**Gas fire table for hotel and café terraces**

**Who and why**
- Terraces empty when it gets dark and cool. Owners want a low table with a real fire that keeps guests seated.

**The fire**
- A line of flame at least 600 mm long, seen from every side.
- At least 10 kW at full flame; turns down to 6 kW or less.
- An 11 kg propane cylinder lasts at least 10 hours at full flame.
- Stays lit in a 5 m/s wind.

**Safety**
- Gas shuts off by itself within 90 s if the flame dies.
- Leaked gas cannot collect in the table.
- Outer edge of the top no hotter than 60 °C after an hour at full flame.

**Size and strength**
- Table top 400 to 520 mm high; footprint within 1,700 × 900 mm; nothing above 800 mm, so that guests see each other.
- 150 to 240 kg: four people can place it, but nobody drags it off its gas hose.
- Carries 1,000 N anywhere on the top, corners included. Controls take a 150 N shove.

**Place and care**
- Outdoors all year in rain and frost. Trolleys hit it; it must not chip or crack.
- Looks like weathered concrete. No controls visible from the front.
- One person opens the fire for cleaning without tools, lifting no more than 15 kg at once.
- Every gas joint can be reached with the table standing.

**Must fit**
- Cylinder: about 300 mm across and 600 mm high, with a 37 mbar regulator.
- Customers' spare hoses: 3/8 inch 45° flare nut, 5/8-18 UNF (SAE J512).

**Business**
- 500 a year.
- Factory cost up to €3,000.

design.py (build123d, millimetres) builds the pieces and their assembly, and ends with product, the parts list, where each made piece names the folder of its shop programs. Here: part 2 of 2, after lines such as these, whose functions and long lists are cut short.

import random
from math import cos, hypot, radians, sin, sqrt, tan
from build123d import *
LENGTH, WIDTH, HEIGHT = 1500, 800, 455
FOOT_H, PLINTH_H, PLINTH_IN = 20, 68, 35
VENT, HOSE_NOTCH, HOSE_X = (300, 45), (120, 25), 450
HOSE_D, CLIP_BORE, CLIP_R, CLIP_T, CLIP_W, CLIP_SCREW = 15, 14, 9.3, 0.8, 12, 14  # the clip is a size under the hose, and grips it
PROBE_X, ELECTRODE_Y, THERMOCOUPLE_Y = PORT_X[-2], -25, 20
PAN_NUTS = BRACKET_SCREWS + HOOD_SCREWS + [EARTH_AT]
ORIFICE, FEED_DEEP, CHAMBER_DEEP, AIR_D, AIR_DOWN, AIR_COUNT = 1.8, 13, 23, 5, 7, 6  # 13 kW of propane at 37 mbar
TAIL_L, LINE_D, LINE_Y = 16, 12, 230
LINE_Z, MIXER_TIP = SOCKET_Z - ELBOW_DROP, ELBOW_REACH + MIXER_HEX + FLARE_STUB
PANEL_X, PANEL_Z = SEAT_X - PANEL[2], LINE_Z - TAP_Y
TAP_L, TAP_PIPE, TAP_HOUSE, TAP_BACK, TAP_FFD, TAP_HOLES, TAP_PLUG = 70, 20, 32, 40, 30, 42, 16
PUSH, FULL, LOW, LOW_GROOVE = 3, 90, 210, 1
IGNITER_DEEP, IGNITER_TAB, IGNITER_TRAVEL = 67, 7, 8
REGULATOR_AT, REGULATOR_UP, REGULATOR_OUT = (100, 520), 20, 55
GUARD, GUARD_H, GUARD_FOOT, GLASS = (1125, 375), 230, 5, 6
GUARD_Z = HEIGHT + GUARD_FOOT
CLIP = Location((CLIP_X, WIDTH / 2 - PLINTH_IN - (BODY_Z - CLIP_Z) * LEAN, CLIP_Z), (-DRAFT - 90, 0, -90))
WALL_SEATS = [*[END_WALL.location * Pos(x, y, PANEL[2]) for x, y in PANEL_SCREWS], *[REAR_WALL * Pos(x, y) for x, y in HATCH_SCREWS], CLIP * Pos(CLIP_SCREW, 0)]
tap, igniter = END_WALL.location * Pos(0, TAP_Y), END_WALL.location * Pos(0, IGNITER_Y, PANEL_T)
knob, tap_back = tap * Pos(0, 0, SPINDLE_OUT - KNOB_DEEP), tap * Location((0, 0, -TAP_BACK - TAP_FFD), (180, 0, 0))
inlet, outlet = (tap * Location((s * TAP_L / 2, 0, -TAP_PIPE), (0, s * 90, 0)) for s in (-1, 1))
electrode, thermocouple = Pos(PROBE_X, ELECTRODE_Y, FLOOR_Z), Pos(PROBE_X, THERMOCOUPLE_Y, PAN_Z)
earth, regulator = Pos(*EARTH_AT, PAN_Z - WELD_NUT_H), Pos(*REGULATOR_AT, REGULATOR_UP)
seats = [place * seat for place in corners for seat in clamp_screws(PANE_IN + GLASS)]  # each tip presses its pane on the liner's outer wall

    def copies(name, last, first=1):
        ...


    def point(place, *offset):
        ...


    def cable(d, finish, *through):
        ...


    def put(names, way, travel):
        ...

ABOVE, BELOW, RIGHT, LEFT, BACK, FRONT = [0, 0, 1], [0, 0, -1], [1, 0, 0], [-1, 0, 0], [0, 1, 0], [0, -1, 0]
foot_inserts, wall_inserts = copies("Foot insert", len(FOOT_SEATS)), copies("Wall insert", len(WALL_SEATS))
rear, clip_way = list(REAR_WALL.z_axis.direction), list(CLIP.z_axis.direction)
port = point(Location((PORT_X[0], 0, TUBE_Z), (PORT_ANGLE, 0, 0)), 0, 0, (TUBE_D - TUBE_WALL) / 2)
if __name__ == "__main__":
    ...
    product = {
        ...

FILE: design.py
        "cables": [
            cable(HOSE_D, "black rubber", (point(inlet, 0, 0, TAIL_L), FRONT), ([650, -170, 170], [-0.3, 0, -1]), ([580, 100, 8], [-0.1, 1, 0]), ([HOSE_X, 355, 28], [-1, 0.6, 0.2]), (point(CLIP, 0, 0, CLIP_R), LEFT),
                  ([100, 410, 8], LEFT), ([-180, 430, 8], LEFT), ([-290, 550, 8], BACK), ([-180, 670, 8], RIGHT), ([200, 670, 8], RIGHT), ([280, 595, 8], FRONT), (point(regulator, REGULATOR_OUT), LEFT)),  # gas hose
            cable(3, "copper", (point(thermocouple, 0, 0, -12), BELOW), ([400, THERMOCOUPLE_Y, LINE_Z], RIGHT), (point(tap_back, 0, 0, 8), RIGHT)),  # thermocouple lead
            cable(4, "white silicone rubber", (point(igniter, 0, 0, -IGNITER_DEEP - IGNITER_TAB), LEFT), ([420, ELECTRODE_Y, 245], LEFT), (point(electrode, 0, 0, -34), ABOVE)),  # spark lead
            cable(2, "green silicone rubber", (point(igniter, 5, 0, -IGNITER_DEEP - IGNITER_TAB), [-1, 0.5, 0]), ([530, 70, 300], [-1, 0.5, 1]), (point(earth, 19, 0, -2.2), LEFT)),  # earth lead
        ],
        "order": [
            {"put": ["Shell-1"]},
            put(foot_inserts, BELOW, 30),
            *[put([insert], list(seat.z_axis.direction), 60) for insert, seat in zip(wall_inserts, WALL_SEATS)],
            put(copies("Foot", 4) + copies("Foot stud", 4), BELOW, 30),
            {"group": "controls", "steps": [
                {"put": ["Control panel-1"]},
                put(["Valve cover-1"], ABOVE, 40),
                {"put": ["Tap body-1", "Tap plug-1", "Tap spindle-1"], "path": [[-30, 0, 0], [0, 0, -120]]},
                put(copies("Tap screw", 2), RIGHT, 50),
                put(["Knob-1", "Knob screw-1"], RIGHT, 50),
                put(["Igniter body-1", "Igniter button-1", "Igniter tabs-1"], RIGHT, 120),
                put(["Igniter nut-1"], LEFT, 110)]},
            put(["@controls"], RIGHT, 150),
            put(copies("Panel screw", 4), RIGHT, 30),
            {"group": "fire", "steps": [
                {"group": "burner", "steps": [
                    {"put": ["Burner tube-1"]},
                    put(["Inlet socket-1"], BELOW, 20),
                    put(["Burner bracket-1"], LEFT, 20),
                    put(["Burner bracket-2"], RIGHT, 20)]},
                {"put": ["Pan-1"]},
                put(copies("Pan nut", len(PAN_NUTS)), BELOW, 20),
                put(["Thermocouple-1"], BELOW, 70),
                put(["Probe nut-2"], ABOVE, 70),
                put(["@burner"], ABOVE, 120),
                put(["Electrode ceramic-1", "Electrode wire-1", "Electrode bush-1"], ABOVE, 100),
                put(["Probe nut-1"], BELOW, 40),
                put(["Hood-1"], ABOVE, 100),
                put(copies("Shoulder screw", 2) + copies("Hood screw", 2), ABOVE, 80),
                put(["Earth terminal-1"], BELOW, 20),
                put(["Earth screw-1"], BELOW, 20),
                put(["Elbow-1"], BELOW, 30),
                put(["Air mixer-1"], BACK, 120)]},
            put(["@fire"], ABOVE, 200),
            # The table stays on its feet: line and hose are pushed in through vent and notch, and all is joined and soap tested through the hatch
            put(["Thermocouple end-1"], LEFT, 20),
            {"put": ["Flex line-1", *copies("Flare nut", 2)], "path": [[0, 20, 0], [-60, 0, 0], [0, 0, 2 * FOOT_H - LINE_Z], [0, -150, 0], [900, 0, 0]]},
            {"put": ["Hose nut-1", "Hose tail-1"], "path": [[0, -20, 0], [HOSE_X + TAP_PIPE - PANEL_X, 0, 0], [0, 0, FOOT_H - LINE_Z], [0, 500, 0]]},
            put(["Hose clip-1", "Hose clip lining-1"], clip_way, 60),
            put(["Clip screw-1"], clip_way, 60),
            put(["Hatch-1"], rear, 20),
            put(copies("Hatch screw", 4), rear, 20),
            put(["Regulator-1"], BACK, 50),
            put(["Lava rock-1"], ABOVE, 120),  # poured in loose
            {"group": "guard", "steps": [
                {"put": copies("Corner clamp", 4)},
                put(copies("Guard foot", 4), BELOW, 10),
                put(copies("Clamp liner", 4), ABOVE, 40),
                put(copies("Long pane", 2) + copies("Short pane", 2), ABOVE, 40),
                put(copies("Clamp liner", 8, 5), ABOVE, 40),
                put(copies("Corner clamp", 8, 5), ABOVE, 40),
                *[put([f"Set screw-{k}", f"Set screw tip-{k}"], list(seat.z_axis.direction), 15) for k, seat in enumerate(seats, 1)]]},
            put(["@guard"], ABOVE, 50),
        ],
        "show": [
            {"move": {"push": PUSH}, "seconds": 0.6},
            {"move": {"gas": FULL}, "seconds": 1.2},
            {"move": {"spark": IGNITER_TRAVEL}, "seconds": 0.5},
            {"move": {"spark": 0}, "seconds": 0.4},
            {"light": True, "seconds": 1.2},
            {"move": {"push": 0}, "seconds": 0.5},
            {"move": {"gas": LOW}, "seconds": 1.5},
        ],
        "carries": [{"on": ["Shell-1"], "newtons": 1000}],
        "spec": {
            "size": [LENGTH, None, GUARD_Z + GUARD_H],
            "loads": [{"on": "Knob-1", "newtons": 150, "way": LEFT}],
            "hot": {"Burner tube-1": 400},
            "flows": [{"of": "propane", "bar": 0.037, "in": point(inlet, 0, 0, 8), "out": port, "open": {"gas": angle}, "shut": {"gas": 0}, "bore": bore}
                      for angle, bore in ((FULL, ORIFICE), (LOW, LOW_GROOVE))],
        },
    }
